**Kick-off: roll manipulator for converting plants**

We sell handling equipment to plants that process foil, film and coated web. Their operators lift rolls and rubber-covered rollers by hand, and backs and rollers suffer. We will offer a column-mounted pneumatic balancing manipulator: a hand-guided arm with a tilting roll clamp, rated at 50 kg. Plan for 120 a year.

**The work**
- Rolls are 145 to 160 mm in diameter and up to 560 mm long. They stand upright on decks 400 to 1,200 mm above the floor, and are laid level in stands with centres at 300 to 1,050 mm. Both directions occur.
- Pick-up and set-down points lie 1.0 to 2.2 m from the column's axis, over at least 270 degrees around it.
- One operator moves the balanced load with no more than 50 N in any direction. Left alone, the arm stays put against a sideways push of 35 N at the roll.
- Life: 500,000 lifts.

**Safety**
- If the air fails or a hose lets go, neither roll nor arm may drop.
- A roll must not come free until something else carries it.
- EN 14238 and ISO 4414 apply.

**The site**
- Dry indoor halls, 5 to 40 °C. Plant air is 0.4 to 0.6 MPa; there is no spare electrical supply at the machines.
- The floor has six M16 anchors on a 380 mm circle. The air connection is G1/2.
- Nothing may rise above 3.5 m, where crane tracks run.
- The machine weighs at most 400 kg, so that the plant's own trucks can place it.

**Our means**
We have a general machine builder's shop: machining, grinding, welding, plate and sheet work, tube bending and painting. Outside suppliers offer castings, forgings, extrusions, mouldings, heat treatment, gears, drives, controls and pneumatic components.

# The design

**What the roll asks of the arm**

The roll has to turn from upright to level, so the clamp holds it from the side. With its centre 440 mm in front of the tilt pivot, 50 kg gives 490 × 0.44 = 216 N m. A rope can't carry that, so the arm must be rigid down to the jaws.

An upright 560 mm roll has its foot 275 mm below the pivot, and a level one its centre 440 mm below. The brief's heights therefore put the pivot between 675 and 1,490 mm, a travel of 815 mm.

A carriage on a vertical mast would do this, but arm and load bring about 3.3 kN m (estimated) to the column. On guides 0.5 m apart that is 6.6 kN at each end, and friction of only 0.01 costs 132 N. The operator has 50. I lift with a parallelogram instead. It keeps the elbow upright, and the lift feels only the weight at the links' ends, wherever the forearm points.

Links of 1,100 mm, swinging from 21 degrees below level to 22 above, would give 806 mm. I take 1,500, which gives 1,100. A forearm of 1,100 brings the wrist to 2.55 m with the links level, and 2.44 m at the top of the lift. Folded, it comes in to 0.74 m. Slew, elbow and wrist each turn 300 degrees.

**Balancing 138 kg with air**

I estimate 88 kg of arm and tool beyond the links. With the links' own weight the empty arm needs about 1,460 N m, and the roll adds 490.5 × 1.5 = 736. A counterweight for the empty arm, 0.6 m behind the pivot, would weigh 1,460 / 9.81 / 0.6 = 248 kg and break the 400 kg limit. So air carries everything.

The upper link runs on 295 mm behind its pivot, and a cylinder pulls this tail down with 2,196 / 0.295 = 7.4 kN. Bore 160 with a 40 mm rod would need 0.395 MPa, which leaves nothing at a 0.4 MPa supply. Bore 200 has 30,200 mm² on the rod side and needs 0.25. Load and cylinder lose leverage together as the links swing, so one pressure balances the whole travel. That uses 216 of the 250 mm stroke. Hand force reaches the piston at about 5 to 1, so stiction above 254 N would use up the 50 N; I specify a low-friction cylinder.

A relief valve opens at 0.28 MPa, about 20 kg over the rating, and is fully open at 0.3. A blocking valve screwed into the cylinder holds the arm when air or "run" is lost, and a burst valve covers the hose. The valves that see cylinder pressure screw into that block, so no plastic tube carries the load once it has shut.

**Joints that turn by hand and carry the overhang**

In the slew housing the overhang puts about 3,300 / 0.13 = 25 kN on each bearing. Plain bushes at 0.1 friction would take 200 N m, or 80 N at the wrist. Two opposed tapered rollers, 32016, replace them. The spindle is 80 mm with a 50.8 bore for the supply tube: 3.3 kN m on 42,100 mm³ is 78 MPa. A 5 mm fillet at its shoulder keeps the peak near 145, and a chamfered ring bridges it to the bearing. The elbow's 60 mm spindle sees about 1.4 kN m, or 66 MPa.

The column is 165 mm pipe with a 4.8 wall. It carries 35 MPa, but leans 0.0036 rad, which is 11 mm at the roll. It leans toward the load, wherever that is, so the lean doesn't turn the slew; a bent elbow feels at most 138 × 9.81 × 0.0036 = 5 N.

The hangers sweep round the column 1.52 m above the floor, at head height, and with the lift cylinder they reach 0.53 m from its axis. A guard rail keeps walkers off: a hoop of 32 mm tube, 1.0 m above the floor, on three arms welded to the column. Its outside lies at 0.64 m. A level roll that points at the column from 1.0 m ends at 1.0 − 0.28 = 0.72, and clears it by 0.08.

The upper link takes the lift's bending, about 110 MPa where the tail's plates end, in 70 × 51 × 4.8 tube of S355. Its pivots have sealed spherical roller bearings, which forgive welded forks.

For parking, each upright axis has an air-applied brake, which goes on when the operator presses stop. A flat shoe on the slew drum would hold only 27 N at the roll at 0.4 MPa. I bevel the slew and elbow rims at 25 degrees, so that a grooved lining wedges on. At 0.4 MPa the slew holds 1,920 × 0.45 × 0.086 / 0.423 = 176 N m, or 59 N at 2.99 m. The elbow holds 43 N, and the wrist, with a plain shoe and a short lever, 46.

**Tilt and jaws**

The tilt cylinder, bore 100, works a crank pin 100 mm behind and 100 below the pivot. Its 200 mm stroke turns the clamp exactly 90 degrees, with a 100 mm lever at both ends. At 0.4 MPa it gives 314 N m; roll and clamp need about 260.

The jaws close through toggles from a bore 125 cylinder. At 0.5 MPa each presses a 160 mm roll with 2,867 × 40/26 × 51/115 = 1,960 N. Four rubber pads at 45 degrees then need a friction of only 0.09 to hold 50 kg upright, or 0.11 at 0.4 MPa. On a 145 mm roll the toggles are straighter, and the force rises to about 3.5 kN.

**Logic without electricity**

All signals are air. Grip and release need both hands. With a roll held, the jaws open only when cylinder pressure falls below 0.15 MPa. The empty arm alone needs an estimated 0.164, so a support should by then carry the whole roll. That is a margin of only 9%, so the sensing valve has to be set safely below the finished arm's measured pressure. Pilot checks on tilt and clamp keep their air, and a 4.5 litre reservoir makes up the clamp's leakage.

The 10 mm supply tube climbs inside column and spindle to a slack loop in the head; the slew stop keeps it from winding up. The tool's tubes run through lower link and forearm, with open loops at elbow and wrist.

**Making 120 a year**

Flat plates need a cutting program and no pattern, so the head is two 7.9 mm side plates screwed and dowelled to a floor block. Plates that share dowels are reamed together. The column is pipe welded to a plate foot and flange. Links and forearm are stock tube welded to turned hubs, with the bearing seats bored after welding. Welded fork gaps scatter by about 1 mm, so shim rings go on both sides of each cheek. Most clamp parts are zinc-plated, and the structure is painted. Cylinders, valves, bearings, seals and linings are bought.

The column is plumbed on three jack screws, shimmed at its six foot screws and tightened. Slew unit, head, links, lift cylinder, forearm, drop tube and clamp follow. The head pins draw out through the far side plate, so the links come off with the head closed.

**Check against the brief**

The handle lever, weighing relay and rod lock called for below aren't yet in the model that follows, and all three hold up its release.

- 50 kg: met by calculation, at 0.25 MPa; proof load to be tested.
- Rolls of 145 to 160 mm, upright to level: met. The crosshead can close 12 mm past its place on a 160 mm roll, and 145 takes about 9.5; the tilt turns 90 degrees.
- Heights: met. Upright decks from 285 to 1,384 mm (set-down from about 330, as release is blocked just above the low buffer); level centres from about 165 to 1,219.
- Distance 1.0 to 2.2 m: met, from 0.92 m, where the end of a level roll that points at the column meets the guard rail, to 2.44 m at the worst height. Swing: met, 300 degrees against 270.
- Hand force of 50 N: to be tested; cylinder stiction decides it.
- Parking at 35 N: missed while the arm is running, as letting go doesn't apply the brakes. A lever valve on the handle must apply them when let go; it costs another tube through the arm, whose place in the crowded bundle has to be worked out. Once stop is pressed, calculation gives 43 N at the weakest axis, or 38 with the column's lean against it; that is too close to call met before the linings' friction of 0.45 is tested.
- Air from 0.4 to 0.6 MPa, no electricity: met by calculation; at 0.4 the tilt has only 20% in hand.
- Holding after air or hose failure, and release only on a support: provided for, to be tested.
- 500,000 lifts: to be tested; I estimate a fatigue factor of 1.8 at the slew fillet, and the welds of column and upper link have still to be worked out.
- Height: met, 3,153 mm of the 3,500. Mass: 331 to 381 kg by estimate, with the guard rail's 11 but without the lever, relay and rod lock, which leaves these at least 19 of the 400; to be weighed with them.
- Anchors: the holes match, six of 18 mm on 380; each plant's floor has to be checked for a pull of 4 × 3,300 / (6 × 0.38) = 5.8 kN on one anchor. G1/2: the filter-regulator has it, but its supply tube ends in a quick-release plug; a socket that joins this to the plant's G1/2 must be added. EN 14238 and ISO 4414: to be assessed.
- Dry halls at 5 to 40 °C: not shown; the suppliers' temperature ranges for valves, seals and tubes are needed. 120 a year: not shown until the shop's hours for each machine are worked out.

These weak spots stay open. Nothing weighs the roll: the operator sets the loaded balance, and if it is too high the arm rises an estimated 0.2 to 0.3 m before the inflow fuse shuts. A pneumatic weighing relay must set that balance instead, raising the pressure slowly until the roll floats; this has to be tested, and costs time at each lift. If a roll is lost, trapped air lifts the arm about 0.3 m. The lift has no mechanical brake. A spring-applied rod lock, tripped when air, "run" or the roll is lost, must cure both, and let go only once the cylinder's air balances what hangs on the arm, or a support carries it and the cylinder is vented. It needs a hand release; its force has to be worked out, and its fit on the 180 mm of rod that stay bare at the top of the lift. The toggles press hardest on the smallest rolls, and may mark soft ones. The plants must be asked what theirs bear; if 3.5 kN a jaw is too much, the clamp's closing line needs a pressure regulator. The guard rail stops whoever walks toward the hangers, but a head that leans over it can still be struck; the assessment to EN 14238 has to judge that, and whether the hangers need a padded shroud.

design.py (build123d, millimetres) builds the pieces and their assembly, and ends with product, the parts list, where each made piece names the folder of its shop programs. Its other words: bodies: what moves as one, the first standing still; joins: how the copies of a body hold; joints: a tree, each at 0 in the pose drawn; stops: copies that meet at the end of a range; loops: pins that close a linkage; followers: pushed along until they touch; cables: drawn only; order: each copy with the way it comes from, and how far; show: about six seconds of the product at work; stands: false if it is held, hung or bolted down; mounted: what a wall, door or bench holds; beside: lies by the product; yearly: how many are made in a year; spec: the ratings, loads, sizes and flows of such a product; drives: what moves each axis; tools: tool points with their payload; tolerances: datums, sizes and fits that matter, by piece. Part 1 of 6:

FILE: design.py
"""Column-mounted pneumatic balancing manipulator, 50 kg, with a tilting roll clamp."""

from math import acos, asin, atan2, cos, degrees, hypot, radians, sin, sqrt, tan

from build123d import *


# ---------------------------------------------------------------- stock
INCH = 25.4
T1, T2, T3, T5, T6, T8 = 1.52, 1.9, 3.04, 4.76, 6.35, 7.94  # sheet and plate gauges
T10, T13, T19, T25 = 9.53, 12.7, 19.05, 25.4
PITCH = {3: 0.5, 4: 0.7, 5: 0.8, 6: 1, 8: 1.25, 10: 1.5, 12: 1.75, 16: 2}  # ISO metric coarse
TAP_DRILL = {3: 2.5, 4: 3.3, 5: 4.2, 6: 5, 8: 6.8, 10: 8.5, 12: 10.2, 16: 14}
CLEAR = {3: 3.4, 4: 4.5, 5: 5.5, 6: 6.6, 8: 9, 10: 11, 12: 13.5, 16: 17.5}
CAP_HEAD = {4: (7, 3), 5: (8.5, 4), 6: (10, 5), 8: (13, 6), 10: (16, 8), 12: (18, 10), 16: (24, 14)}  # ISO 4762: head, key
DOME_HEAD = {3: (5.7, 1.65, 2), 4: (7.6, 2.2, 2.5)}  # ISO 7380: head, height, key
G18, G14, G12, G34 = (9.7, 0.907), (13.2, 1.337), (21, 1.814), (26.4, 1.814)  # ISO 228 ports: diameter, pitch
LEAD, CENTRE_HOLE, CORNER_GAP = 0.5, 6, 0.3  # lead-in chamfer; between centres; between the walls of a folded box
EDGE_BREAK = 0.3  # on both faces of the large laser-cut plates, the head cover, the control box and its lid, before painting
FEED_D, TUBE_HOLE, PILOT_HOLE, BRAKE_HOLE = 30, 24, 16, 10  # for the grommets of the box's tubes, of the arm's, of five 4 mm tubes and of one 6 mm tube
SLIP, RUN = 0.02, 0.05  # taken off a shaft that is pushed in, and off one that runs
SEAT_TIGHT, PIN_TIGHT = 0.02, 0.01  # bearing fits: housings M7, the trunnion shaft k5
DOWEL, DOWEL_OVER, BUSH_OVER, SEAL_OVER = (8, 24), 0.01, 0.04, 0.3  # as sold: dowels are m6, wrapped bushes and shaft seals oversize for an H7 hole
PRESSED = {8: 7.98, 12: 11.97, 16: 15.97}  # undersize reamers, for the hole that keeps a dowel
WELD_PLAY = 0.2  # a side, in a welded fork; and round a pin whose lugs are bored before welding
# A welded fork's gap scatters by 1. Each of its cheeks lies between two packs of DIN 988 shim rings, on a pin that is longer by them;
# leaves go from the outer pack to the inner, or back, until WELD_PLAY is left.
SHIM, SHIM_RINGS = 1, {20: 28, 25: 35, 30: 42}  # a pack as drawn; outside diameter by pin
STRETCH = 0.4  # of a polyurethane sleeve on its pin
PLAIN_WASHER = (24, 13, 2.5)  # ISO 7089, M12
TAB_WASHERS = {80: (95, 112, 1.75, 10, 3.5), 60: (73, 86, 1.5, 8, 2.5), 40: (50, 62, 1.25, 6, 2.5)}  # DIN 5406 by thread: ring, over the tabs, thickness, inner tab's width and depth

# ---------------------------------------------------------------- pose and ranges
LIFT, ELBOW, TOOL_TURN = 9, -80, -12  # links above level; forearm and tool from +x
LIFT_LOW, LIFT_HIGH = -21, 22  # 1,100 mm of lift
SWING = 300  # of each upright axis, between its stops
DEAD = (360 - SWING) / 2

# ---------------------------------------------------------------- column
FLOOR_D, FLOOR_BORE, ANCHOR_PCD, ANCHOR_HOLE = 430, 232, 380, 18  # for M16 floor anchors
FOOT_D, FOOT_PCD, FOOT_BORE = 330, 270, 150
PIPE_D = 6.5 * INCH
PIPE_WALL = T5
COLUMN_H = 1830
FLANGE_D, FLANGE_PCD, FLANGE_BORE = 255, 215, 144
FOOT_SHIM, FOOT_SHIM_TURN = (50, 17, 3), 60  # a slotted pack under each foot screw: side, slot, thickness as drawn (2.5 to 5); it slides in past the anchor
FOOT_Z = T19 + FOOT_SHIM[2]
PIPE_Z = FOOT_Z + T19
PIPE_L = COLUMN_H - T25 - PIPE_Z
RIB_TURN, BOLT_TURN, BOLTS = 20, 35, 6
JACKS, JACK_L, JACK_BACK = 3, 35, 1  # M12 screws hold the column plumb while it is shimmed, and are then backed off
GUSSET, RIB = (70, 250), (38, 62)
FEED_TURN, FEED_Z = 172, 915  # the supply enters the column here
FILTER_TURN, FILTER_Z, FILTER_OUT = -110, 1022, 48
FILTER_SCREWS, FILTER_PAD, BONNET = (24, 48), (30, 48), 52
GUARD_R, GUARD_Z, GUARD_TURNS = 620, 1000, (-65, 40, 145)  # the rail's middle, outside the hangers' sweep; the lift cylinder comes in over it, and the filter under it, between its arms
GUARD_ARM = (70, 32)  # height at the column and under the rail

# ---------------------------------------------------------------- slew unit, heights from the column's top
SLEW_BEARING = (80, 125, 29, 22)  # 32016 X: bore, outside, width, cup
SLEW_SEAL, SLEW_NUT = (100, 120, 12), (80, 2, 105, 15)  # KM16: thread, pitch, outside, height
HOUSING_D, HOUSING_H, SPIGOT = 150, 142, 6
SLEW_LOW, SLEW_HIGH = 25, 105  # shoulders of the two cups
SLEW_DRUM_D, SLEW_DRUM_H, SLEW_DRUM_PCD = 184, 25, 137.5
SLEW_NECK_D, SLEW_PILOT, SLEW_BORE, SLEW_RISE = 138, 100, 2 * INCH, 235
SLEW_FILLET, SLEW_RING = 5, (98, 8)  # where the spindle bends most; the ring bridges the fillet, which the cone's own corner can't take
SLEW_HOLLOW = (80, 58)  # lightens the spindle's neck from above
POST_D, POST_R, POST_TURN, POST_H = 15 / 16 * INCH, 108, 135, 177
SLEW_BUFFER = (56, 25)  # on the post's top
LUG_Z, LUG_R, LUG_FOOT, LUG_HOLE = 107, 19, 70, 24  # steadies the stop post under the drum; the brake shoe passes over its weld
RELIEF = 4  # behind a lock nut's thread

# ---------------------------------------------------------------- head, heights from the side plates' lower edge
HEAD_Z = COLUMN_H + SLEW_RISE
HEAD_W, SIDE_T, HANGER_T = 230, T8, T8
HEAD_IN = HEAD_W - 2 * SIDE_T
SLEW_PCD, SLEW_TURN = 180, 30
BLOCK_FRONT = 133
SIDE_SCREWS, SIDE_DOWELS = (-93, -31, 31, 93), (-62, 62)
HEAD_REAR, HEAD_FRONT, HEAD_TOP = -442, 178, 647
SHOULDER, BROW, CHIN = (-115, HEAD_TOP), (103, 518), (HEAD_FRONT, 265)
REAR_R, SHOULDER_R = 55, 200
SLOPE = degrees(atan2(SHOULDER[1] - BROW[1], BROW[0] - SHOULDER[0]))
COVER_LOW, COVER_NOSE = 45, 160  # where the cover starts, and how far it runs down the slope
TOP_BAR, SPACER_BARS = (-409, 586), ((-78, 605), (-412, 118))
TOP_BAR_D, BAR_D, BUFFER_BAR_D, BUFFER_D, BUFFER_L = 1.25 * INCH, 0.875 * INCH, 34, 52, 214
KEEPER, KEEPER_TURN = (21, 38, 11), 180  # radius over a pin's end, reach to the keeper's own screw, radius there; on the far side
TAIL_WINDOW, SIDE_WINDOWS, SIDE_WINDOW = 48, [(-280, 252), (-195, 397)], (170, 70)  # reaches the tail pin; lighten the near plate behind the box
HANGER_X, HANGER_W, HANGER_TOP, TRUNNION_Z, HANGER_END = -338, 175, 93, -473, 68
HANGER_SCREWS = [(x, z) for x in (-67, 0, 67) for z in (39, 72)]
HANGER_DOWELS, HANGER_DOWEL = [(-44, 55.5), (44, 55.5)], (8, 16)
TRUNNION_D, TRUNNION_PCD, TRUNNION_PILOT, TRUNNION_T, TRUNNION_H = 160, 136, 90, 16, 26
TRUNNION_BOSS_D, TRUNNION_WINDOW, TRUNNION_NOSE, PILOT_L = 104, 56, 9, 5
TRUNNION_DOWEL = (0, TRUNNION_PCD / 2)
TRUNNION_BEARING, TRUNNION_IN = (40, 80, 18), -6  # 6208-2RS, partly inside the hanger
SHAFT_D = 45
CRADLE_L, CRADLE_W, CRADLE_H, CRADLE_TOP = 264, 1.75 * INCH, 3.5 * INCH, 32
LIFT_CYL = dict(bore=200, rod=40, stroke=250, side=220, cap=55, length=430, ties=175)  # ISO 15552
LIFT_EYE = dict(bore=35, head=80, ball=43, reach=125, thread=36)  # ISO 12240-4 K
TANK_D, TANK_L, TANK_AT, TANK_FEET = 150, 290, (-130, 150), (170, 70)  # 4.5 litres
TANK_OUT, TANK_DRAIN = -20, -35
FEED_HOLE = (TANK_AT[0] + TANK_OUT, TANK_AT[1] + TANK_D / 2 + 22)
BRAKE_LINE = (121, 86)  # where the slew brake's tube leaves the near side plate
BOX_AT, BOX_W, BOX_H, BOX_DEEP = (-205, 316), 376, 336, 131
BOX_SCREWS, PANEL = (200, 260), (330, 290)
LID_GAP, LID_DEEP, LID_SCREWS = 0.3, 22, (-90, 50)
CLINCH = {4: (5.4, 0.9, 7.9, 2), 5: (6.4, 0.9, 8.7, 2)}  # self-clinching nuts by thread: shank and body
GLAND_AT, HOSE_AT = (128, 88), (-8, 48)  # along the wall, and out from the back
GLAND_PLAY = 0.5
REGULATOR, MAIN_VALVE, MANIFOLD, SHUT_OFF, BRAKE_VALVE = (-110, 75), (HOSE_AT[0], -85), (-100, -12), (114, -104), (114, -20)
PILOT_VALVES = [(0, 100), (10, 40)]
SELECTOR, GATE = range(len(PILOT_VALVES))

# ---------------------------------------------------------------- parallelogram
LINK_L, LINK_GAP, TAIL_L = 1500, 120, 295
PIVOT = (-50, 475)
LINK_H, LINK_W, LINK_WALL, LINK_R = 2.75 * INCH, 2 * INCH, T5, 8
BOSS_D, LINK_BEARING, RING_T = 3 * INCH, (30, 62, 25), 3.3  # sealed spherical roller bearing 2206
HEAD_PIN_END, RING_D, TAIL_SPACER_D = 25, 38, 44
LINK_PIN_HOLE = LINK_BEARING[0] + RUN  # in the fork's cheeks and the far side plate, which aren't bored in one pass with their mates
WASHER_D, WASHER_T, SMALL_WASHER_D, SMALL_WASHER_T = 42, 5, 31, 3
LINK_CUT = 17  # from a pivot to the sawn end of the tube
LINK_IN, LINK_OUT = 305, 1225  # where the air tubes enter and leave the lower link
LOW_STOP, HIGH_STOP = 197, -215  # buffers, along the lower link and along the tail
LIMIT_AT, LIMIT_OVER, LIMIT_STROKE = 135, 6, 8  # the low-stop valve along the lower link, which presses its plunger in so far; it switches after 2
LIMIT_BRACKET, LIMIT_SCREWS, LIMIT_DROP = (40, 52, HEAD_IN / 2 + 20), (20, 40), 18  # width, foot, reach; its face under the link
TAIL_R, TAIL_LAP = 48, 140

# ---------------------------------------------------------------- elbow and forearm
FORK_W, FORK_IN, CHEEK_DROP = 4 * INCH, 3 * INCH, 219
FORE_L, FORE_H, FORE_W, FORE_WALL, FORE_R = 1100, 3.25 * INCH, 3 * INCH, 3, 8
FORE_CUT, BRAKE_UP = (36, 18), 54
DRUM_Z = FORE_H / 2 + BRAKE_UP
FORE_OUT, FORE_IN = 915, 150  # the air tubes leave at the top, and enter at the far side
FORE_BRAKE = (875, -10)  # the wrist brake's tube leaves at the near side
ELBOW_BEARING, ELBOW_SEAL, ELBOW_NUT = (60, 85, 17, 14), (70, 85, 8), (60, 2, 80, 11)  # 32912, KM12
ELBOW_HUB = dict(d=4 * INCH, ends=(-45, 70), cups=(-29, 43), screws=94)  # from the forearm's middle
ELBOW_DRUM_D, ELBOW_DRUM_H, ELBOW_NECK, ELBOW_NECK_D = 116, 26, 30, 72
ELBOW_FILLET, ELBOW_KEY_Z = 3, DRUM_Z - 3  # under the neck, where the spindle bends most; the keyseat keeps away from it
WRIST_BEARING, WRIST_SEAL, WRIST_NUT = (40, 68, 19, 14.5), (48, 68, 8), (40, 1.5, 58, 9)  # 32008 X, KM8
WRIST_HUB = dict(d=3.25 * INCH, ends=(-45, 52), cups=(-14, 33), screws=75)
WRIST_DRUM_D, WRIST_DRUM_H, WRIST_LIP, WRIST_NECK = 76, 28, (1.5, 3), 34
KEY = (8, 7, 18, 4)  # DIN 6885 A: width, height, length, depth in the shaft
CAP_H, CAP_T, CAP_ROOM = 19, 2.5, 1.5  # over the lock nuts, which stand out of their hubs for a hook spanner
# A stop: radius of its pin, the dowel and its buffer sleeve; radii of the nose that meets the sleeve, and its height over the drum's middle
ELBOW_STOP = dict(pin=74, dowel=(16, 45), buffer=(40, 19), tip=59.5, flank=80, z=22)
WRIST_STOP = dict(pin=46, dowel=(12, 55), buffer=(24, 30), tip=41, flank=55, z=19)
STOP_FOOT, TONGUE_R, TONGUE_ROOT, SADDLE_W = 36, 16, 56, 56
WRIST_SCREWS = (96, 4, 45)  # pitch circle, count, first angle

# ---------------------------------------------------------------- brakes: a grooved shoe wedges onto the slew and the elbow drum, a plain one presses on the wrist drum
BRAKE_GAP, SHOE_H, LINING_T = 2.5, T19, 4
WEDGE, BEVEL, GROOVE_ROOM = 25, 12, 1.5  # each flank of a drum's rim: angle and width; room under the rim in the lining's groove
LINING_H, BOND_LINE = 29, 0.15  # a grooved lining bears on its slot's floor, and heat-cured epoxy fills the gap at each flank
CALIPER_H, CALIPER_SLOT, CALIPER_FLOOR = 1.625 * INCH, LINING_H + 2 * BOND_LINE, 8  # the slot holds the lining, and its floor lies so far outside the drum
# ISO 21287, with a plain rod end; socket: the drill for that end in the shoe; spring: the return spring's force in N
BRAKE_CYL = dict(bore=63, rod=16, stroke=10, socket=41 / 64 * INCH, side=75.5, length=59, screws=56.5, screw=6, spring=60)
SLEW_CYL = dict(bore=80, rod=20, stroke=10, socket=51 / 64 * INCH, side=95.5, length=64, screws=72, screw=8, spring=90)
ROD_IN, SHOE_SCREW, SHOE_SCREW_IN = 26, (5, 16), 22.5  # a rod pushes on its socket's floor, and draws the shoe back by a set screw from the side
SHOE_REBATE = 7  # keeps the elbow's shoe clear of the weld under the stop nose
SWIVEL_BRAKE = dict(at=99, w=76, shoe=2 * INCH, guides=18, cyl=BRAKE_CYL)
SLEW_BRAKE = dict(at=BLOCK_FRONT, w=100, shoe=2.5 * INCH, guides=24, cyl=SLEW_CYL)
BRAKE_T, BRAKE_TOP, ROD_OUT = T13, 41, 17  # the plates, their height over the cylinder's axis, and a released shoe's back from its cylinder
SLEW_BRAKE_Z, SLEW_BRAKE_SCREWS = HOUSING_H + SLEW_DRUM_H / 2 - SLEW_RISE, (-30, 30)
SLEW_STOP, SLEW_STOP_X, SLEW_STOP_SUNK = (1.25 * INCH, 1.5 * INCH), 98, 11
SLEW_STOP_SCREWS, SLEW_STOP_DOWELS = [(SLEW_STOP_X, y) for y in (-14, 14)], [(SLEW_STOP_X + x, 0) for x in (-8, 8)]
GUIDE_PIN, GUIDE_HOLE, GUIDE_DEEP = (8, 32), 8.1, 16

# ---------------------------------------------------------------- tool, heights from the tilt pivot
TILT_Z = 1332
DROP_W, DROP_WALL, DROP_R = 2.5 * INCH, 3, 8
TOP_FLANGE_D, TOP_PILOT = 114, 40
TOE_D, TOE_PCD, FORK_RISE = 140, 114, 73
DROP_Z = FORK_RISE + T13 + T10
DROP_RIB = (20, 45)
TILT_FORK_W, TILT_FORK_IN, TILT_PIN_D, TILT_BUSH = 2 * INCH, 34, 25, (32, 44, 6.25, 9)  # bush: seat, flange, its thickness, seat length
TILT_PIN_L = TILT_FORK_IN + 2 * (T13 + SHIM)
CRANK = 100  # the crank pin lies this far behind and below the pivot
CRANK_HUB_R, CRANK_EYE_R, CRANK_THROAT = 28, 21, (-76, -70, -8)
CRANK_WINDOW = [(-52, -96), (12, -96), (12, -42), (-24, -42)]
TILT_CYL = dict(bore=100, rod=25, stroke=2 * CRANK, side=115, cap=44, length=338, ties=89)  # ISO 15552
TILT_TOP, CLEVIS_REACH, CLEVIS_IN, CLEVIS_W, KNUCKLE = 609, 41, 60, 110, (40, 20, 80)
EYE_PIN_D, EYE_BUSH, EYE_R, EYE_SPAN = 20, (20, 23, 15), 20, (-8, 92)
PAD_Z, PAD_H, EYE_SCREWS = TILT_TOP - 11, 110, [(y, z) for y in (-16, 16) for z in (52, 78)]
HANDLE_D, HANDLE_WALL, HANDLE_R = 1.25 * INCH, 2, 50
HANDLE_BACK, HANDLE_W, HANDLE_TOP, HANDLE_LOW, HANDLE_BAR = -290, 480, 400, -52, 337
HANDLE_PLATE, HANDLE_BOLTS = (48, 88), (-32, 32)
BOLT_SLEEVE, BOLT_SLEEVE_HOLE = (5 / 8 * INCH, 3), 16  # tube and wall; they keep the bolts from crushing the drop tube
STUB_D = INCH
STATION_L, STATION_H, STATION_DEEP, BUTTONS = 270, 50, 44, (-72, -24, 24, 72)
STATION_SCREWS = [(x, 12) for x in (-122, 122)]
BACK_DEEP, BACK_HOLE = 24, (-108, -4)  # the stations' covers, and where the upper one takes its tubes in
TOOL_VALVE_Z, TOOL_VALVE_SCREWS, VALVE_PAD = 380, (-20, 20), (24, 56)
TRIM_Z, EMERGENCY_Z, CONTROLS_X = 185, 255, 8  # the load regulator and the emergency stop, on the drop tube's far side

# ---------------------------------------------------------------- clamp, from the tilt pivot
CLAMP_Z, MOUNT_X, MOUNT_W, MOUNT_SCREWS = -50, 42, 125, 92
PLATE_W, TIES, TIE_D = 168, 146, 5 / 8 * INCH
GRIP_CYL = dict(bore=125, rod=32, stroke=30, side=135, length=151, screws=110)  # the stroke ends 14 before the toggles' dead centre
BACK_X = MOUNT_X + T13
FRONT_X = BACK_X + T13 + GRIP_CYL["length"]
ROLL_X, ROLL_D, ROLL_L, ROLL_UP = 440, 160, 560, 55
JAW_PIVOT, JAW_TAIL, CROSS_PIN = (325, 72), (274, 72), (300, 32)  # toggle linkage
CROSSHEAD, CROSS_WEB, GRIP_OPEN = (1.25 * INCH, 88, 1.5 * INCH), 26, 18
JAW_IN, JAW_HUB_D, JAW_FLANGE = 47, 1.25 * INCH, 1.5
JAW_H = JAW_IN + 2 * T8
VEE, VEE_LEG, VEE_R, VEE_DEEP, PAD_T, PAD_L = 45, 108, 55, 16, 6, 40  # steeper than rubber's friction angle, so that the jaws centre a roll of 145 to 160
VEE_WINDOW = (25, 52)  # in a shoe's rear leg: diameter, and place from the apex
BACKSTOP, BACKSTOP_W = ROLL_X - ROLL_D / 2 - 0.5, 40  # a roll that is pushed against the carriers' noses lies in its seat
CARRIER_ROOT, CARRIER_SHOULDER = 72, (36, 14)  # the root and its weld stay between the grip cylinder's screws
ROLL_VALVE, ROLL_VALVE_AT, ROLL_VALVE_SCREWS = (32, 24, 12), 338, (-6, 10)  # senses the roll, on the lower carrier
ROLL_TUBES, ROLL_TUBES_HOLE = (75, -55), 11  # its tubes pass the front plate here
SQUEEZE = 0.4  # of the pads on the roll
LINK_PIN_D, LINK_PIN_L, LINK_BUSH, TOGGLE_R, TOGGLE_PLAY = 12, 60, (12, 14, 12), 12, 0.3  # the jaw carriers shut the pins in
LINK_BUSH_SIZED = 0.05  # the toggle bushes run on m6 dowels: after pressing, a burnishing mandrel sizes their bores so far over nominal


# ================================================================ geometry helpers
UP, DOWN = (Align.CENTER, Align.CENTER, Align.MIN), (Align.CENTER, Align.CENTER, Align.MAX)
CUT = Mode.SUBTRACT
X, Y, Z = Vector(1, 0, 0), Vector(0, 1, 0), Vector(0, 0, 1)
UPRIGHT, FLIP, ALONG_X = Rot(90, 0, 0), Rot(180, 0, 0), Rot(0, 90, 0)
CROSSWISE = Plane.YZ.location  # a plate's x, y, z along y, z, x


def polar(r, angle):
    return r * cos(radians(angle)), r * sin(radians(angle))


def turned_by(point, angle, about=(0, 0)):
    x, y = polar(hypot(*point), degrees(atan2(point[1], point[0])) + angle)
    return about[0] + x, about[1] + y


def bolt_circle(pcd, count, start=0):
    return [polar(pcd / 2, start + 360 * k / count) for k in range(count)]


def corners(w, h=None):
    return [(a * w / 2, b * (h or w) / 2) for a in (-1, 1) for b in (-1, 1)]


def spots(points, way=Z):
    """Places whose z axis looks along way: the mouths of holes and the seats of screws."""
    return [Plane(p, z_dir=way).location for p in points]


def level(points, z, way=Z):
    return spots([(x, y, z) for x, y in points], way)


def both(y):
    """The near and the far side, each with z looking outward."""
    return [Pos(0, -y, 0) * Rot(90, 0, 0), Pos(0, y, 0) * Rot(-90, 0, 0)]


def outline(points):
    """A polygon; a third number rounds that corner."""
    with BuildSketch() as sketch:
        Polygon(*[p[:2] for p in points], align=None)
        for x, y, *r in points:
            if r:
                fillet(sketch.vertices().sort_by_distance((x, y, 0))[0], r[0])
    return sketch.sketch


def half_section(points):
    """The (r, z) section of a turned piece; a third number chamfers that corner, or rounds it if negative."""
    with BuildSketch() as sketch:
        Polygon(*[p[:2] for p in points], align=None)
        for r, z, *c in points:
            if c:
                (chamfer if c[0] > 0 else fillet)(sketch.vertices().sort_by_distance((r, z, 0))[0], abs(c[0]))
    return Plane.XZ * sketch.sketch


def wrapped(circles):
    """The outline that runs anticlockwise round circles (x, y, r); a negative r is a hollow, 0 a corner."""
    runs = []
    for (x0, y0, r0), (x1, y1, r1) in zip(circles, circles[1:] + circles[:1]):
        heading = atan2(y1 - y0, x1 - x0) + asin((r0 - r1) / hypot(x1 - x0, y1 - y0))
        out = Vector(sin(heading), -cos(heading))
        runs.append((Vector(x0, y0) + out * r0, Vector(x1, y1) + out * r1))
    with BuildSketch() as sketch:
        with BuildLine():
            for (a, b), (c, _) in zip(runs, runs[1:] + runs[:1]):
                Line(a, b)
                if (c - b).length > 1e-6:
                    TangentArc(b, c, tangent=b - a)
        make_face()
    return sketch.sketch


def plate(sketch, thickness):
    extrude(sketch, thickness, dir=Z)


def rod(d, z0, z1, mode=Mode.ADD):
    with Locations((0, 0, z0)):
        Cylinder(d / 2, z1 - z0, align=UP, mode=mode)


def hexagon(across, z0, z1, mode=Mode.ADD):
    with BuildSketch(Plane.XY.offset(z0)) as sketch:
        RegularPolygon(across / 2, 6, major_radius=False)
    extrude(sketch.sketch, z1 - z0, mode=mode)


def bore(places, d, depth, lead=0):
    """A plain hole; lead chamfers its mouth."""
    with Locations(*places):
        Cylinder(d / 2, depth, align=DOWN, mode=CUT)
        if lead:
            Cone(d / 2, d / 2 + lead, lead, align=DOWN, mode=CUT)


def drilled(places, d, depth):
    """A blind hole that ends in the drill's point."""
    bore(places, d, depth)
    with Locations(*[p * Pos(0, 0, -depth) for p in places]):
        Cone(0, d / 2, d / 2 / tan(radians(59)), align=DOWN, mode=CUT)


def tap_drill(size, fine=None):
    return round(size - fine, 1) if fine else TAP_DRILL[size]


def tapped(places, size, depth):
    """A blind thread, drilled three pitches deeper."""
    drilled(places, tap_drill(size), depth + 3 * PITCH[size])
    bore(places, size, depth)


def reamed(places, d, depth):
    """A blind dowel hole, reamed down to the drill's point."""
    drilled(places, round(d - 0.2, 1), depth)
    bore(places, d, depth, LEAD)


def centre_holes(*places):
    with Locations(*places):
        Cone(0, CENTRE_HOLE / 2, CENTRE_HOLE / 2, align=DOWN, mode=CUT)


def seat_d(bearing):
    return bearing[1] - SEAT_TIGHT


def journal_d(bearing):
    """g6: the cones go on by hand, and the lock nut sets them by feel."""
    return bearing[0] - SLIP


def keyseat(r, z0, z1, width, depth):
    """A round-ended slot on the +x side of a shaft."""
    with BuildSketch(Plane.YZ.offset(r - depth)) as sketch:
        with Locations((0, (z0 + z1) / 2)):
            SlotOverall(z1 - z0, width, rotation=90)
    extrude(sketch.sketch, depth + 1, mode=CUT)


# ---------------------------------------------------------------- families of pieces
def sleeve(d, bore_d, length, lead=0.3):
    with BuildPart() as part:
        revolve(half_section([(bore_d / 2, 0, lead), (d / 2, 0, lead), (d / 2, length, lead), (bore_d / 2, length, lead)]), Axis.Z)
    return part.part


def tapped_pin(d, length, size, depth):
    """A pin or spacer bar about its middle, tapped at both ends."""
    with BuildPart() as part:
        revolve(half_section([(0, -length / 2), (d / 2, -length / 2, 1), (d / 2, length / 2, 1), (0, length / 2)]), Axis.Z)
        tapped([Pos(0, 0, length / 2), FLIP * Pos(0, 0, length / 2)], size, depth)
    return part.part


def disc(d, thickness, bore_d, holes=()):
    """A round plate with bolt circles: (pitch circle, count, first angle, hole)."""
    with BuildPart() as part:
        with BuildSketch():
            Circle(d / 2)
            Circle(bore_d / 2, mode=CUT)
            for pcd, count, start, hole in holes:
                with Locations(*bolt_circle(pcd, count, start)):
                    Circle(hole / 2, mode=CUT)
        extrude(amount=thickness)
    return part.part


def rib(foot, height, thickness, snipe):
    with BuildPart() as part:
        plate(outline([(0, snipe), (snipe, 0), (foot, 0), (foot, snipe), (0.7 * snipe, height), (0, height)]), thickness)
    return part.part


def box_tube(w, h, wall, r, x0, x1):
    """Rectangular tube along x, w wide and h high."""
    with BuildSketch(Plane.YZ.offset(x0)) as sketch:
        RectangleRounded(w, h, r)
        RectangleRounded(w - 2 * wall, h - 2 * wall, r - wall, mode=CUT)
    extrude(sketch.sketch, x1 - x0)


def tray(w, h, deep, t, edge_break=0):
    """Sheet with four folded walls, bent at a radius of t; the walls meet corner to corner."""
    fold = 2 * t
    Box(w - 2 * fold, h - 2 * fold, t, align=UP)
    for turn, across, along in ((0, w, h), (90, h, w), (180, w, h), (270, h, w)):
        frame = Rot(0, 0, turn) * Pos(across / 2 - fold, 0, fold)
        with BuildSketch(Plane(frame * UPRIGHT)) as bend:
            Circle(fold)
            Circle(t, mode=CUT)
            Rectangle(fold, fold, align=(Align.MIN, Align.MAX), mode=Mode.INTERSECT)
        extrude(bend.sketch, along / 2 - fold, both=True)
        with Locations(frame * Pos(1.5 * t, 0, 0)):
            Box(t, along - 2 * fold, deep - fold, align=UP)
        with Locations(frame * Pos(1.5 * t, 0, t)):
            Box(t, along - 2 * (t + CORNER_GAP), deep - fold - t, align=UP)
    if edge_break:
        chamfer([edge for edge in edges() if edge.length > 2 * t and edge.center().Z > fold + t], edge_break)


# ================================================================ column
def make_floor_plate():
    return disc(FLOOR_D, T19, FLOOR_BORE, [(ANCHOR_PCD, BOLTS, BOLT_TURN, ANCHOR_HOLE), (FOOT_PCD, BOLTS, BOLT_TURN, 16)])


def make_column_foot():
    return disc(FOOT_D, T19, FOOT_BORE, [(FOOT_PCD, BOLTS, BOLT_TURN, CLEAR[16]), (FOOT_PCD, JACKS, 0, 12)])


def make_column_pipe():
    with BuildPart() as part:
        with BuildSketch():
            Circle(PIPE_D / 2)
            Circle(PIPE_D / 2 - PIPE_WALL, mode=CUT)
        extrude(amount=PIPE_L)
        bore([Rot(0, 0, FEED_TURN) * Pos(PIPE_D / 2, 0, FEED_Z - PIPE_Z) * ALONG_X], 20, 12)  # M20 x 1.5 for the gland
    return part.part


def make_column_flange():
    with BuildPart() as part:
        revolve(half_section([(FLANGE_BORE / 2, 0, 1), (FLANGE_D / 2, 0, 1), (FLANGE_D / 2, T25, 1), (FLANGE_BORE / 2, T25, 1)]), Axis.Z)
        bore(level(bolt_circle(FLANGE_PCD, BOLTS, BOLT_TURN), T25), 12, T25)
    return part.part


def make_gusset():
    return rib(*GUSSET, T10, 12)


def make_flange_rib():
    return rib(*RIB, T10, 9)


def make_guard_arm():
    """It ends under the rail's middle, so that nothing stands out beyond the rail."""
    reach, (root, tip) = GUARD_R - PIPE_D / 2, GUARD_ARM
    with BuildPart() as part:
        plate(outline([(0, -root), (reach, -tip, 8), (reach, 0), (0, 0)]), T8)
        bore([Pos(reach, 0, T8)], HANDLE_D + WELD_PLAY, T8)
    return part.part


def make_guard_rail():
    """Half of the hoop, bent from the handle's tube."""
    with BuildPart() as part:
        with BuildLine():
            CenterArc((0, 0), GUARD_R, 0, 180)
        with BuildSketch(Plane((GUARD_R, 0, 0), z_dir=Y)):
            Circle(HANDLE_D / 2)
            Circle(HANDLE_D / 2 - HANDLE_WALL, mode=CUT)
        sweep()
    return part.part


def make_filter_pad():
    with BuildPart() as part:
        with BuildSketch():
            with Locations((0, sum(FILTER_SCREWS) / 2)):
                RectangleRounded(*FILTER_PAD, 3)
        extrude(amount=T10)
        bore(level([(0, y) for y in FILTER_SCREWS], T10), 6, T10)
    return part.part


FILTER_BRACKET = (68, 60, FILTER_OUT + 36)  # width, upright leg, level leg


def angle_bracket(size, hole_at, hole, screws):
    w, high, out = size
    with BuildPart() as part:
        extrude(Plane.XZ * outline([(0, 0, 2 * T3), (out, 0), (out, T3), (T3, T3, T3), (T3, high), (0, high)]), w / 2, both=True)
        bore([Pos(hole_at, 0, T3)], hole, T3)
        bore(spots([(T3, 0, z) for z in screws], X), CLEAR[6], T3)
    return part.part


def make_filter_bracket():
    return angle_bracket(FILTER_BRACKET, FILTER_OUT, BONNET + 1, FILTER_SCREWS)


# ================================================================ slew unit
def waist(bearing):
    """The bore between two cups, which leaves each its shoulder."""
    return round(bearing[0] + 0.72 * (bearing[1] - bearing[0]))


def make_slew_housing():
    seat, neck, spigot = seat_d(SLEW_BEARING) / 2, waist(SLEW_BEARING) / 2, (FLANGE_BORE - RUN) / 2
    with BuildPart() as part:
        revolve(half_section([(seat, -SPIGOT, 1), (spigot, -SPIGOT, 1), (spigot, T25), (HOUSING_D / 2, T25), (HOUSING_D / 2, HOUSING_H, LEAD),
                              (seat, HOUSING_H, 1), (seat, SLEW_HIGH), (neck, SLEW_HIGH), (neck, SLEW_LOW), (seat, SLEW_LOW)]), Axis.Z)
        tapped(level(bolt_circle(SLEW_DRUM_PCD, BOLTS), HOUSING_H), 6, 15)
    return part.part


def make_housing_flange():
    with BuildPart() as part:
        revolve(half_section([(FLANGE_BORE / 2, 0, 1), (FLANGE_D / 2, 0, 1), (FLANGE_D / 2, T25, 1), (FLANGE_BORE / 2, T25, 1)]), Axis.Z)
        bore(level(bolt_circle(FLANGE_PCD, BOLTS, BOLT_TURN), T25), CLEAR[12], T25)
        bore(level([polar(POST_R, POST_TURN)], T25), 12, T25)
    return part.part


def bevelled_rim(d, low, high, beyond=0):
    """The section of a drum's wedge-shaped rim, from below; beyond lets its flanks run on."""
    rise = (BEVEL + beyond) * tan(radians(WEDGE))
    return [(d / 2 - BEVEL, low), (d / 2 + beyond, low + rise), (d / 2 + beyond, high - rise), (d / 2 - BEVEL, high)]


def make_slew_drum():
    """Brake drum and seal carrier in one."""
    pilot, seat, neck = (seat_d(SLEW_BEARING) - RUN) / 2, SLEW_SEAL[1] / 2, SLEW_SEAL[0] / 2 + 4
    floor = SLEW_DRUM_H - SLEW_SEAL[2]
    with BuildPart() as part:
        revolve(half_section([(neck, -4, LEAD), (pilot, -4, LEAD), (pilot, 0), *bevelled_rim(SLEW_DRUM_D, 0, SLEW_DRUM_H),
                              (seat, SLEW_DRUM_H, 1), (seat, floor), (neck, floor)]), Axis.Z)
        screws = level(bolt_circle(SLEW_DRUM_PCD, BOLTS), SLEW_DRUM_H)
        bore(screws, CLEAR[6], SLEW_DRUM_H)
        bore(screws, 11, 7)
    return part.part


def tab_t(nut):
    return TAB_WASHERS[nut[0]][2]


def tab_slot(nut, r, z0, z1):
    """Takes the inner tab of the nut's DIN 5406 washer."""
    wide, deep = TAB_WASHERS[nut[0]][3:]
    keyseat(r, z0, z1, wide + 1, deep + 0.5)


def threaded_end(nut, cone_face):
    """Heights of a spindle's tip, of its thread's end and of the relief's end, under a cone's face."""
    return cone_face - tab_t(nut) - nut[3] - 2, cone_face + 1, cone_face + 1 + RELIEF


def threaded_stem(nut, tip, end, relief):
    """The section of a lock nut's thread and its relief."""
    r, root = nut[0] / 2, nut[0] / 2 - 0.8 * nut[1]
    return [(r, tip, 0.8 * nut[1]), (r, end), (root, end), (root, relief)]


SLEW_FACE, SLEW_RING_Z, SLEW_COLLAR = SLEW_LOW - SLEW_BEARING[2], SLEW_HIGH + SLEW_BEARING[2], HOUSING_H + SLEW_DRUM_H + 6


def make_slew_spindle():
    """Hollow, for the supply tube."""
    r, step, neck, pilot = journal_d(SLEW_BEARING) / 2, SLEW_SEAL[0] / 2, SLEW_NECK_D / 2, (SLEW_PILOT - RUN) / 2
    tip, end, relief = threaded_end(SLEW_NUT, SLEW_FACE)
    shoulder, collar, top = SLEW_RING_Z + SLEW_RING[1], SLEW_COLLAR, SLEW_RISE + PILOT_L
    hollow, floor = SLEW_HOLLOW[0] / 2, top - SLEW_HOLLOW[1]
    with BuildPart() as part:
        revolve(half_section([(SLEW_BORE / 2, tip), *threaded_stem(SLEW_NUT, tip, end, relief), (r, relief), (r, shoulder, -SLEW_FILLET), (step, shoulder, 1.5), (step, collar),
                              (neck, collar, 1), (neck, SLEW_RISE - T19), (pilot, SLEW_RISE - T19), (pilot, top, 1), (hollow, top, 1), (hollow, floor),
                              (SLEW_BORE / 2, floor - hollow + SLEW_BORE / 2)]), Axis.Z)
        tab_slot(SLEW_NUT, r, tip - 10, relief - 0.5)
    return part.part


def make_slew_ring():
    """Between the upper cone and the spindle's shoulder."""
    r, (d, high) = (journal_d(SLEW_BEARING) + 0.1) / 2, SLEW_RING
    with BuildPart() as part:
        revolve(half_section([(r, 0, LEAD), (d / 2, 0, LEAD), (d / 2, high, 0.3), (r, high, SLEW_FILLET)]), Axis.Z)
    return part.part


def make_slew_plate():
    with BuildPart() as part:
        plate(outline([(x, y, 8) for x, y in bolt_circle(HEAD_W * sqrt(2), 4, 45)]), T19)
        bore([Pos(0, 0, T19)], SLEW_PILOT + 0.3, T19)
        bore(level(bolt_circle(SLEW_PCD, BOLTS, SLEW_TURN), T19), CLEAR[12], T19)
        bore(level(SLEW_STOP_SCREWS, T19), 10, T19)
        bore(level(SLEW_STOP_DOWELS, 0, -Z), PRESSED[DOWEL[0]], T19, LEAD)
    return part.part


def make_stop_post():
    with BuildPart() as part:
        revolve(half_section([(0, -20), (6, -20, 1.2), (6, -4), (4.7, -4), (4.7, 0), (POST_D / 2, 0), (POST_D / 2, POST_H, 1), (0, POST_H)]), Axis.Z)
        bore([Pos(POST_D / 2, 0, 40) * ALONG_X], 5, POST_D)  # for a tommy bar
    return part.part


def make_post_lug():
    """Welded to the housing, about whose axis it lies."""
    with BuildPart() as part:
        with BuildSketch():
            add(wrapped([(0.8 * HOUSING_D / 2, -LUG_FOOT / 2, 0), (POST_R, 0, LUG_R), (0.8 * HOUSING_D / 2, LUG_FOOT / 2, 0)]))
            Circle(HOUSING_D / 2, mode=CUT)
        extrude(amount=T19)
        bore([Pos(POST_R, 0, T19)], LUG_HOLE, T19)
    return part.part


SLEW_STOP_L = 2 * POST_R * sin(radians(DEAD)) - SLEW_BUFFER[0]  # leaves the post's buffer the whole swing


def make_slew_stop():
    wide, high = SLEW_STOP
    with BuildPart() as part:
        with Locations((SLEW_STOP_X, 0, 0)):
            Box(wide, SLEW_STOP_L, high, align=DOWN)
        bore(level(SLEW_STOP_SCREWS, 0), CLEAR[10], high)
        bore(level(SLEW_STOP_SCREWS, -high, -Z), 17, SLEW_STOP_SUNK)
        reamed(level(SLEW_STOP_DOWELS, 0), DOWEL[0], DOWEL[1] / 2 + 1)
    return part.part


# ================================================================ head
def buffer_at(pivot, along, angle, half_depth):
    """The buffer that lies under a lever at that angle."""
    return turned_by((along, -half_depth - BUFFER_D / 2), angle, pivot)


LOWER_PIVOT = (PIVOT[0], PIVOT[1] - LINK_GAP)
BUFFERS = [buffer_at(LOWER_PIVOT, LOW_STOP, LIFT_LOW, LINK_H / 2), buffer_at(PIVOT, HIGH_STOP, LIFT_HIGH, TAIL_R)]
LIMIT_HOLES = [turned_by((LIMIT_AT, -LINK_H / 2 - LIMIT_DROP - down), LIFT_LOW, LOWER_PIVOT) for down in LIMIT_SCREWS]
TAIL_PIN = turned_by((-TAIL_L, 0), LIFT, PIVOT)
CROSS_PINS = [PIVOT, LOWER_PIVOT, *BUFFERS]  # each is drawn out through the far side plate, with both plates in place
KEEPER_SCREWS = [turned_by((KEEPER[1], 0), KEEPER_TURN, at) for at in CROSS_PINS]
COVER_SCREWS = [((HEAD_REAR, COVER_LOW + 25), 180), ((HEAD_REAR, 520), 180), ((-300, HEAD_TOP), 90), (turned_by((COVER_NOSE - 25, 0), -SLOPE, SHOULDER), 90 - SLOPE)]


def head_outline():
    return outline([(HEAD_REAR, 0, 35), (HEAD_FRONT, 0, 10), (*CHIN, 300), (*BROW, 100), (*SHOULDER, SHOULDER_R), (HEAD_REAR, HEAD_TOP, REAR_R)])


def cover_seats(z, out=0):
    """The cover's screws on a side plate's rim, in the plate's own frame."""
    return [Pos(*at, z) * Rot(0, 0, turn) * Pos(out, 0, 0) * ALONG_X for at, turn in COVER_SCREWS]


def make_floor_block():
    """Joins the side plates over the slew spindle."""
    with BuildPart() as part:
        with Locations((-HEAD_W / 2, 0, 0)):
            Box(HEAD_W / 2 + BLOCK_FRONT, HEAD_IN, T25, align=(Align.MIN, Align.CENTER, Align.MIN))
        bore([FLIP], SLEW_PILOT, T25, LEAD)
        bore(level(bolt_circle(SLEW_PCD, BOLTS, SLEW_TURN), T25), 12, T25)
        for way in (-Y, Y):
            tapped(spots([Vector(x, 0, T25 / 2) + way * HEAD_IN / 2 for x in SIDE_SCREWS], way), 12, 23)
            reamed(spots([Vector(x, 0, T25 / 2) + way * HEAD_IN / 2 for x in SIDE_DOWELS], way), PRESSED[DOWEL[0]], 17)
        tapped(spots([(BLOCK_FRONT, y, T25 / 2) for y in SLEW_BRAKE_SCREWS], X), 12, 22)
    return part.part


def side_plate(near):
    """Its face on the floor block is masked from paint, so that the screws hold the arm by friction."""
    outside, inside = [(SIDE_T, Z), (0, -Z)][::1 if near else -1]
    with BuildPart() as part:
        plate(head_outline(), SIDE_T)
        bore(level([(x, T25 / 2) for x in SIDE_SCREWS], SIDE_T), CLEAR[12], SIDE_T)
        bore(level([(x, T25 / 2) for x in SIDE_DOWELS], *outside), DOWEL[0], SIDE_T, LEAD)
        bore(level([(HANGER_X + x, z) for x, z in HANGER_DOWELS], *outside), PRESSED[HANGER_DOWEL[0]], SIDE_T, LEAD)
        bore(level([(HANGER_X + x, z) for x, z in HANGER_SCREWS], SIDE_T), CLEAR[12], SIDE_T)
        bore(level([TOP_BAR], SIDE_T), CLEAR[16], SIDE_T)
        bore(level(SPACER_BARS, SIDE_T), CLEAR[10], SIDE_T)
        bore(level([TAIL_PIN], SIDE_T), TAIL_WINDOW, SIDE_T)
        tapped(cover_seats(SIDE_T / 2), 4, 8)
        if near:
            bore(level(CROSS_PINS, *inside), HEAD_PIN_END, SIDE_T, LEAD)
            bore(level([(BOX_AT[0] + x, BOX_AT[1] + z) for x, z in corners(*BOX_SCREWS)], SIDE_T), 6, SIDE_T)
            bore(level([FEED_HOLE], SIDE_T), FEED_D, SIDE_T)
            bore(level([BRAKE_LINE], SIDE_T), BRAKE_HOLE, SIDE_T)
            with BuildSketch():
                with Locations(*SIDE_WINDOWS):
                    SlotOverall(*SIDE_WINDOW)
            extrude(amount=SIDE_T, mode=CUT)
        else:
            bore(level([PIVOT, LOWER_PIVOT], *outside), LINK_PIN_HOLE, SIDE_T, LEAD)
            bore(level(BUFFERS, *outside), BUFFER_BAR_D, SIDE_T, LEAD)
            bore(level(KEEPER_SCREWS, SIDE_T), 8, SIDE_T)
            bore(level(LIMIT_HOLES, SIDE_T), 6, SIDE_T)
            bore(level([(TANK_AT[0] + x, TANK_AT[1] + z) for x, z in corners(*TANK_FEET)], SIDE_T), CLEAR[8], SIDE_T)
    return part.part


def make_near_side_plate():
    return side_plate(near=True)


def make_far_side_plate():
    return side_plate(near=False)


def make_head_cover(edge_break=EDGE_BREAK):
    nose = [turned_by((COVER_NOSE, up), -SLOPE, SHOULDER) for up in (-40, 40)]
    with BuildPart() as part:
        with BuildSketch():
            add(offset(head_outline(), T1, mode=Mode.PRIVATE))
            add(head_outline(), mode=CUT)
            add(outline([(HEAD_REAR - 20, COVER_LOW), (HEAD_REAR + 20, COVER_LOW), *nose, (SHOULDER[0], HEAD_TOP + 40), (HEAD_REAR - 20, HEAD_TOP + 40)]), mode=Mode.INTERSECT)
        extrude(amount=HEAD_W / 2, both=True)
        if edge_break:
            cut_faces = part.faces().filter_by(Plane.XY) + part.faces().sort_by(SortBy.AREA)[:2]
            chamfer([edge for face in cut_faces for edge in face.edges() if edge.length > 2 * T1], edge_break)
        for z in (-1, 1):
            bore(cover_seats(z * (HEAD_W - SIDE_T) / 2, T1), 5, T1)
    return part.part


def make_top_bar():
    return tapped_pin(TOP_BAR_D, HEAD_IN, 16, 26)


def make_spacer_bar():
    return tapped_pin(BAR_D, HEAD_IN, 10, 21)


def cross_pin(d, play):
    """Goes in from the far side, spigot first; the thread in its other end takes the keeper, or a puller."""
    r, end, shoulder, tip = (d - play) / 2, (HEAD_PIN_END - play) / 2, HEAD_IN / 2 - 0.3, HEAD_W / 2
    with BuildPart() as part:
        revolve(half_section([(0, -tip), (r, -tip, 1), (r, shoulder, LEAD), (end, shoulder), (end, tip, 1), (0, tip)]), Axis.Z)
        tapped([FLIP * Pos(0, 0, tip)], 12, 24)
    return part.part


def make_buffer_bar():
    return cross_pin(BUFFER_BAR_D, RUN)


def make_pin_keeper():
    """Screwed to a pin's end and to the side plate, it keeps the pin from sliding and turning."""
    over, reach, r = KEEPER
    with BuildPart() as part:
        plate(wrapped([(0, 0, over), (reach, 0, r)]), T5)
        bore([Pos(0, 0, T5)], CLEAR[12], T5)
        bore([Pos(reach, 0, T5)], CLEAR[8], T5)
    return part.part


def make_limit_bracket():
    """Reaches from the far side plate under the lower link."""
    return angle_bracket(LIMIT_BRACKET, HEAD_IN / 2, 16.5, LIMIT_SCREWS)


def make_hanger():
    half, end = HANGER_W / 2, TRUNNION_Z - HANGER_END
    with BuildPart() as part:
        plate(outline([(-half, end, 12), (half, end, 12), (half, HANGER_TOP, 4), (-half, HANGER_TOP, 4)]), HANGER_T)
        bore(level(HANGER_SCREWS, HANGER_T), CLEAR[12], HANGER_T)
        bore(level(HANGER_DOWELS, HANGER_T), HANGER_DOWEL[0], HANGER_T, LEAD)
        bore([Pos(0, TRUNNION_Z, HANGER_T)], TRUNNION_PILOT + 0.3, HANGER_T)
        bore(level([(x, TRUNNION_Z + y) for x, y in bolt_circle(TRUNNION_PCD, 4, 45)], HANGER_T), 8, HANGER_T)
        bore(level([(TRUNNION_DOWEL[0], TRUNNION_Z + TRUNNION_DOWEL[1])], HANGER_T), DOWEL[0], HANGER_T, LEAD)
    return part.part

def make_trunnion_housing():
    r, seat, lip = TRUNNION_D / 2, seat_d(TRUNNION_BEARING) / 2, TRUNNION_IN + TRUNNION_BEARING[2]
    boss, window = TRUNNION_BOSS_D / 2, TRUNNION_WINDOW / 2
    with BuildPart() as part:
        revolve(half_section([(seat, -TRUNNION_NOSE, 1), (TRUNNION_PILOT / 2, -TRUNNION_NOSE, LEAD), (TRUNNION_PILOT / 2, 0), (r, 0, LEAD), (r, TRUNNION_T, 1), (boss, TRUNNION_T),
                              (boss, TRUNNION_H, 2), (window, TRUNNION_H, 1), (window, lip + 1), (seat - 4, lip + 1), (seat - 4, lip), (seat, lip)]), Axis.Z)
        with Locations((0, -HANGER_END - 10, 0)):
            Box(TRUNNION_D, 20, 2 * TRUNNION_H, mode=CUT)
        bore(level(bolt_circle(TRUNNION_PCD, 4, 45), TRUNNION_T), CLEAR[8], TRUNNION_T)
        bore(level([TRUNNION_DOWEL], TRUNNION_T), PRESSED[DOWEL[0]], TRUNNION_T, LEAD)
    return part.part


TRUNNION_Y = HEAD_W / 2 + HANGER_T + TRUNNION_IN


def make_trunnion_shaft():
    r, seat, end = (SHAFT_D - RUN) / 2, (TRUNNION_BEARING[0] + PIN_TIGHT) / 2, TRUNNION_Y + TRUNNION_BEARING[2] + 2
    with BuildPart() as part:
        revolve(half_section([(0, -end), (seat, -end, 1), (seat, -TRUNNION_Y), (r, -TRUNNION_Y, LEAD), (r, TRUNNION_Y, LEAD), (seat, TRUNNION_Y), (seat, end, 1), (0, end)]), Axis.Z)
        centre_holes(Pos(0, 0, end), FLIP * Pos(0, 0, end))
    return part.part


def make_cradle_bar():
    """One of the two bars under the lift cylinder's cap; x along it, y up, the shaft at the origin."""
    half, low = CRADLE_L / 2, CRADLE_TOP - CRADLE_H
    with BuildPart() as part:
        plate(outline([(-half, low), (half, low), (half, CRADLE_TOP), (-half, CRADLE_TOP)]), CRADLE_W)
        bore([Pos(0, 0, CRADLE_W)], SHAFT_D, CRADLE_W, LEAD)
        bore(spots([(x * LIFT_CYL["ties"] / 2, low, CRADLE_W / 2) for x in (-1, 1)], -Y), CLEAR[16], CRADLE_H)
        bore(spots([(0, low, CRADLE_W / 2)], -Y), 10, -low)
    return part.part


BOX_FEED = (FEED_HOLE[0] - BOX_AT[0], FEED_HOLE[1] - BOX_AT[1])
LID_Z = BOX_DEEP + 2 * T2 + 0.2  # the lid's outer face
LID_SCREW_Z = LID_Z - LID_DEEP + 7
VALVE_SCREWS = {"regulator": [(-19, -19), (19, 19)], "main": [(-27, -27), (27, 27)], "manifold": [(-56, 0), (56, 0)], **dict.fromkeys(("pilot", "brake", "shut-off"), [(-22, 9), (22, -9)])}
VALVE_PLACES = {"regulator": [REGULATOR], "main": [MAIN_VALVE], "pilot": PILOT_VALVES, "brake": [BRAKE_VALVE], "shut-off": [SHUT_OFF], "manifold": [MANIFOLD]}
PANEL_HOLES = [(x + a, y + b) for kind, places in VALVE_PLACES.items() for x, y in places for a, b in VALVE_SCREWS[kind]]


def lid_seats(out):
    return [place for way in (-X, X) for place in spots([way * out + Vector(0, y, LID_SCREW_Z) for y in LID_SCREWS], way)]


def make_control_box(edge_break=EDGE_BREAK):
    with BuildPart() as part:
        tray(BOX_W, BOX_H, BOX_DEEP, T2, edge_break)
        bore(level(corners(*BOX_SCREWS), T2), CLEAR[6], T2)
        bore(level([BOX_FEED], T2), FEED_D, T2)
        bore(spots([(BOX_W / 2, *GLAND_AT)], X), 32 + GLAND_PLAY, T2)  # M32 conduit gland
        bore(spots([(HOSE_AT[0], -BOX_H / 2, HOSE_AT[1])], -Y), G34[0] + GLAND_PLAY, T2)  # G3/4 bulkhead coupling
        bore(lid_seats(BOX_W / 2), CLINCH[4][0], T2)
    return part.part


LID_W, LID_H = (size + 2 * (T2 + LID_GAP) for size in (BOX_W, BOX_H))


def make_box_lid(edge_break=EDGE_BREAK):
    with BuildPart() as part:
        tray(LID_W, LID_H, LID_DEEP, T2, edge_break)
        for way in (-X, X):
            bore(spots([way * LID_W / 2 + Vector(0, -y, LID_Z - LID_SCREW_Z) for y in LID_SCREWS], way), 5, T2)
    return part.part


def make_valve_panel():
    """Carries the valves inside the control box."""
    with BuildPart() as part:
        with BuildSketch():
            RectangleRounded(*PANEL, 6)
        extrude(amount=T6)
        bore(level(corners(*BOX_SCREWS), T6), CLEAR[6], T6)
        bore(level([BOX_FEED], T6), FEED_D, T6)
        bore(level(PANEL_HOLES, T6), 5, T6)
    return part.part


# ================================================================ parallelogram
ROOT_BOSS_L, END_BOSS_L = HEAD_IN - 2 * RING_T, FORK_IN - 2 * (RING_T + SHIM)
TAIL_HOLE = LIFT_EYE["bore"] + WELD_PLAY  # the cylinder always pulls the pin to the same side of it


def link_tube(ports):
    with BuildPart() as part:
        box_tube(LINK_W, LINK_H, LINK_WALL, LINK_R, LINK_CUT, LINK_L - LINK_CUT)
        bore(spots([(x, LINK_W / 2, 0) for x in (0, LINK_L)], Y), BOSS_D, LINK_W)
        for x, d in ports:
            bore([Pos(x, 0, -LINK_H / 2) * FLIP], d, LINK_WALL)
    return part.part


def make_upper_link_tube():
    return link_tube([(60, 4)])  # vent for welding


def make_lower_link_tube():
    return link_tube([(LINK_IN, 25), (LINK_OUT, TUBE_HOLE)])  # M25 x 1.5 for the conduit, and the tubes' way out


def link_boss(length):
    r, seat, neck = BOSS_D / 2, seat_d(LINK_BEARING) / 2, LINK_BEARING[1] / 2 - 3
    end, shoulder = length / 2, length / 2 - LINK_BEARING[2]
    with BuildPart() as part:
        revolve(half_section([(seat, -end, LEAD), (r, -end, 1), (r, end, 1), (seat, end, LEAD), (seat, shoulder), (neck, shoulder), (neck, -shoulder), (seat, -shoulder)]), Axis.Z)
    return part.part


def make_root_boss():
    return link_boss(ROOT_BOSS_L)


def make_end_boss():
    return link_boss(END_BOSS_L)


def make_tail_plate():
    """One of the two levers that the lift cylinder pulls down."""
    with BuildPart() as part:
        plate(wrapped([(-TAIL_L, 0, TAIL_R), (0, 0, TAIL_R), (TAIL_LAP, 0, 20), (0, 0, TAIL_R)]), T13)
        bore([Pos(0, 0, T13)], BOSS_D + 0.4, T13)
        bore([Pos(-TAIL_L, 0, T13)], TAIL_HOLE, T13, LEAD)
    return part.part


def make_tail_pin():
    return tapped_pin(LIFT_EYE["bore"] - RUN, LINK_W + 2 * T13, 12, 24)


def make_tail_spacer():
    return sleeve(TAIL_SPACER_D, LIFT_EYE["bore"] + 0.2, (LINK_W - LIFT_EYE["ball"]) / 2 - 0.1)


def make_head_pin():
    return cross_pin(LINK_BEARING[0], SLIP)


def make_fork_pin():
    return tapped_pin(LINK_BEARING[0] - SLIP, FORK_W + 2 * SHIM - 0.4, 12, 24)


def make_link_ring():
    return sleeve(RING_D, LINK_BEARING[0] + 0.2, RING_T - WELD_PLAY)


def make_link_sleeve():
    return sleeve(RING_D, LINK_BEARING[0] + 0.2, END_BOSS_L - 2 * LINK_BEARING[2])


def make_end_washer():
    return sleeve(WASHER_D, CLEAR[12], WASHER_T, LEAD)


def make_small_washer():
    return sleeve(SMALL_WASHER_D, CLEAR[8], SMALL_WASHER_T)
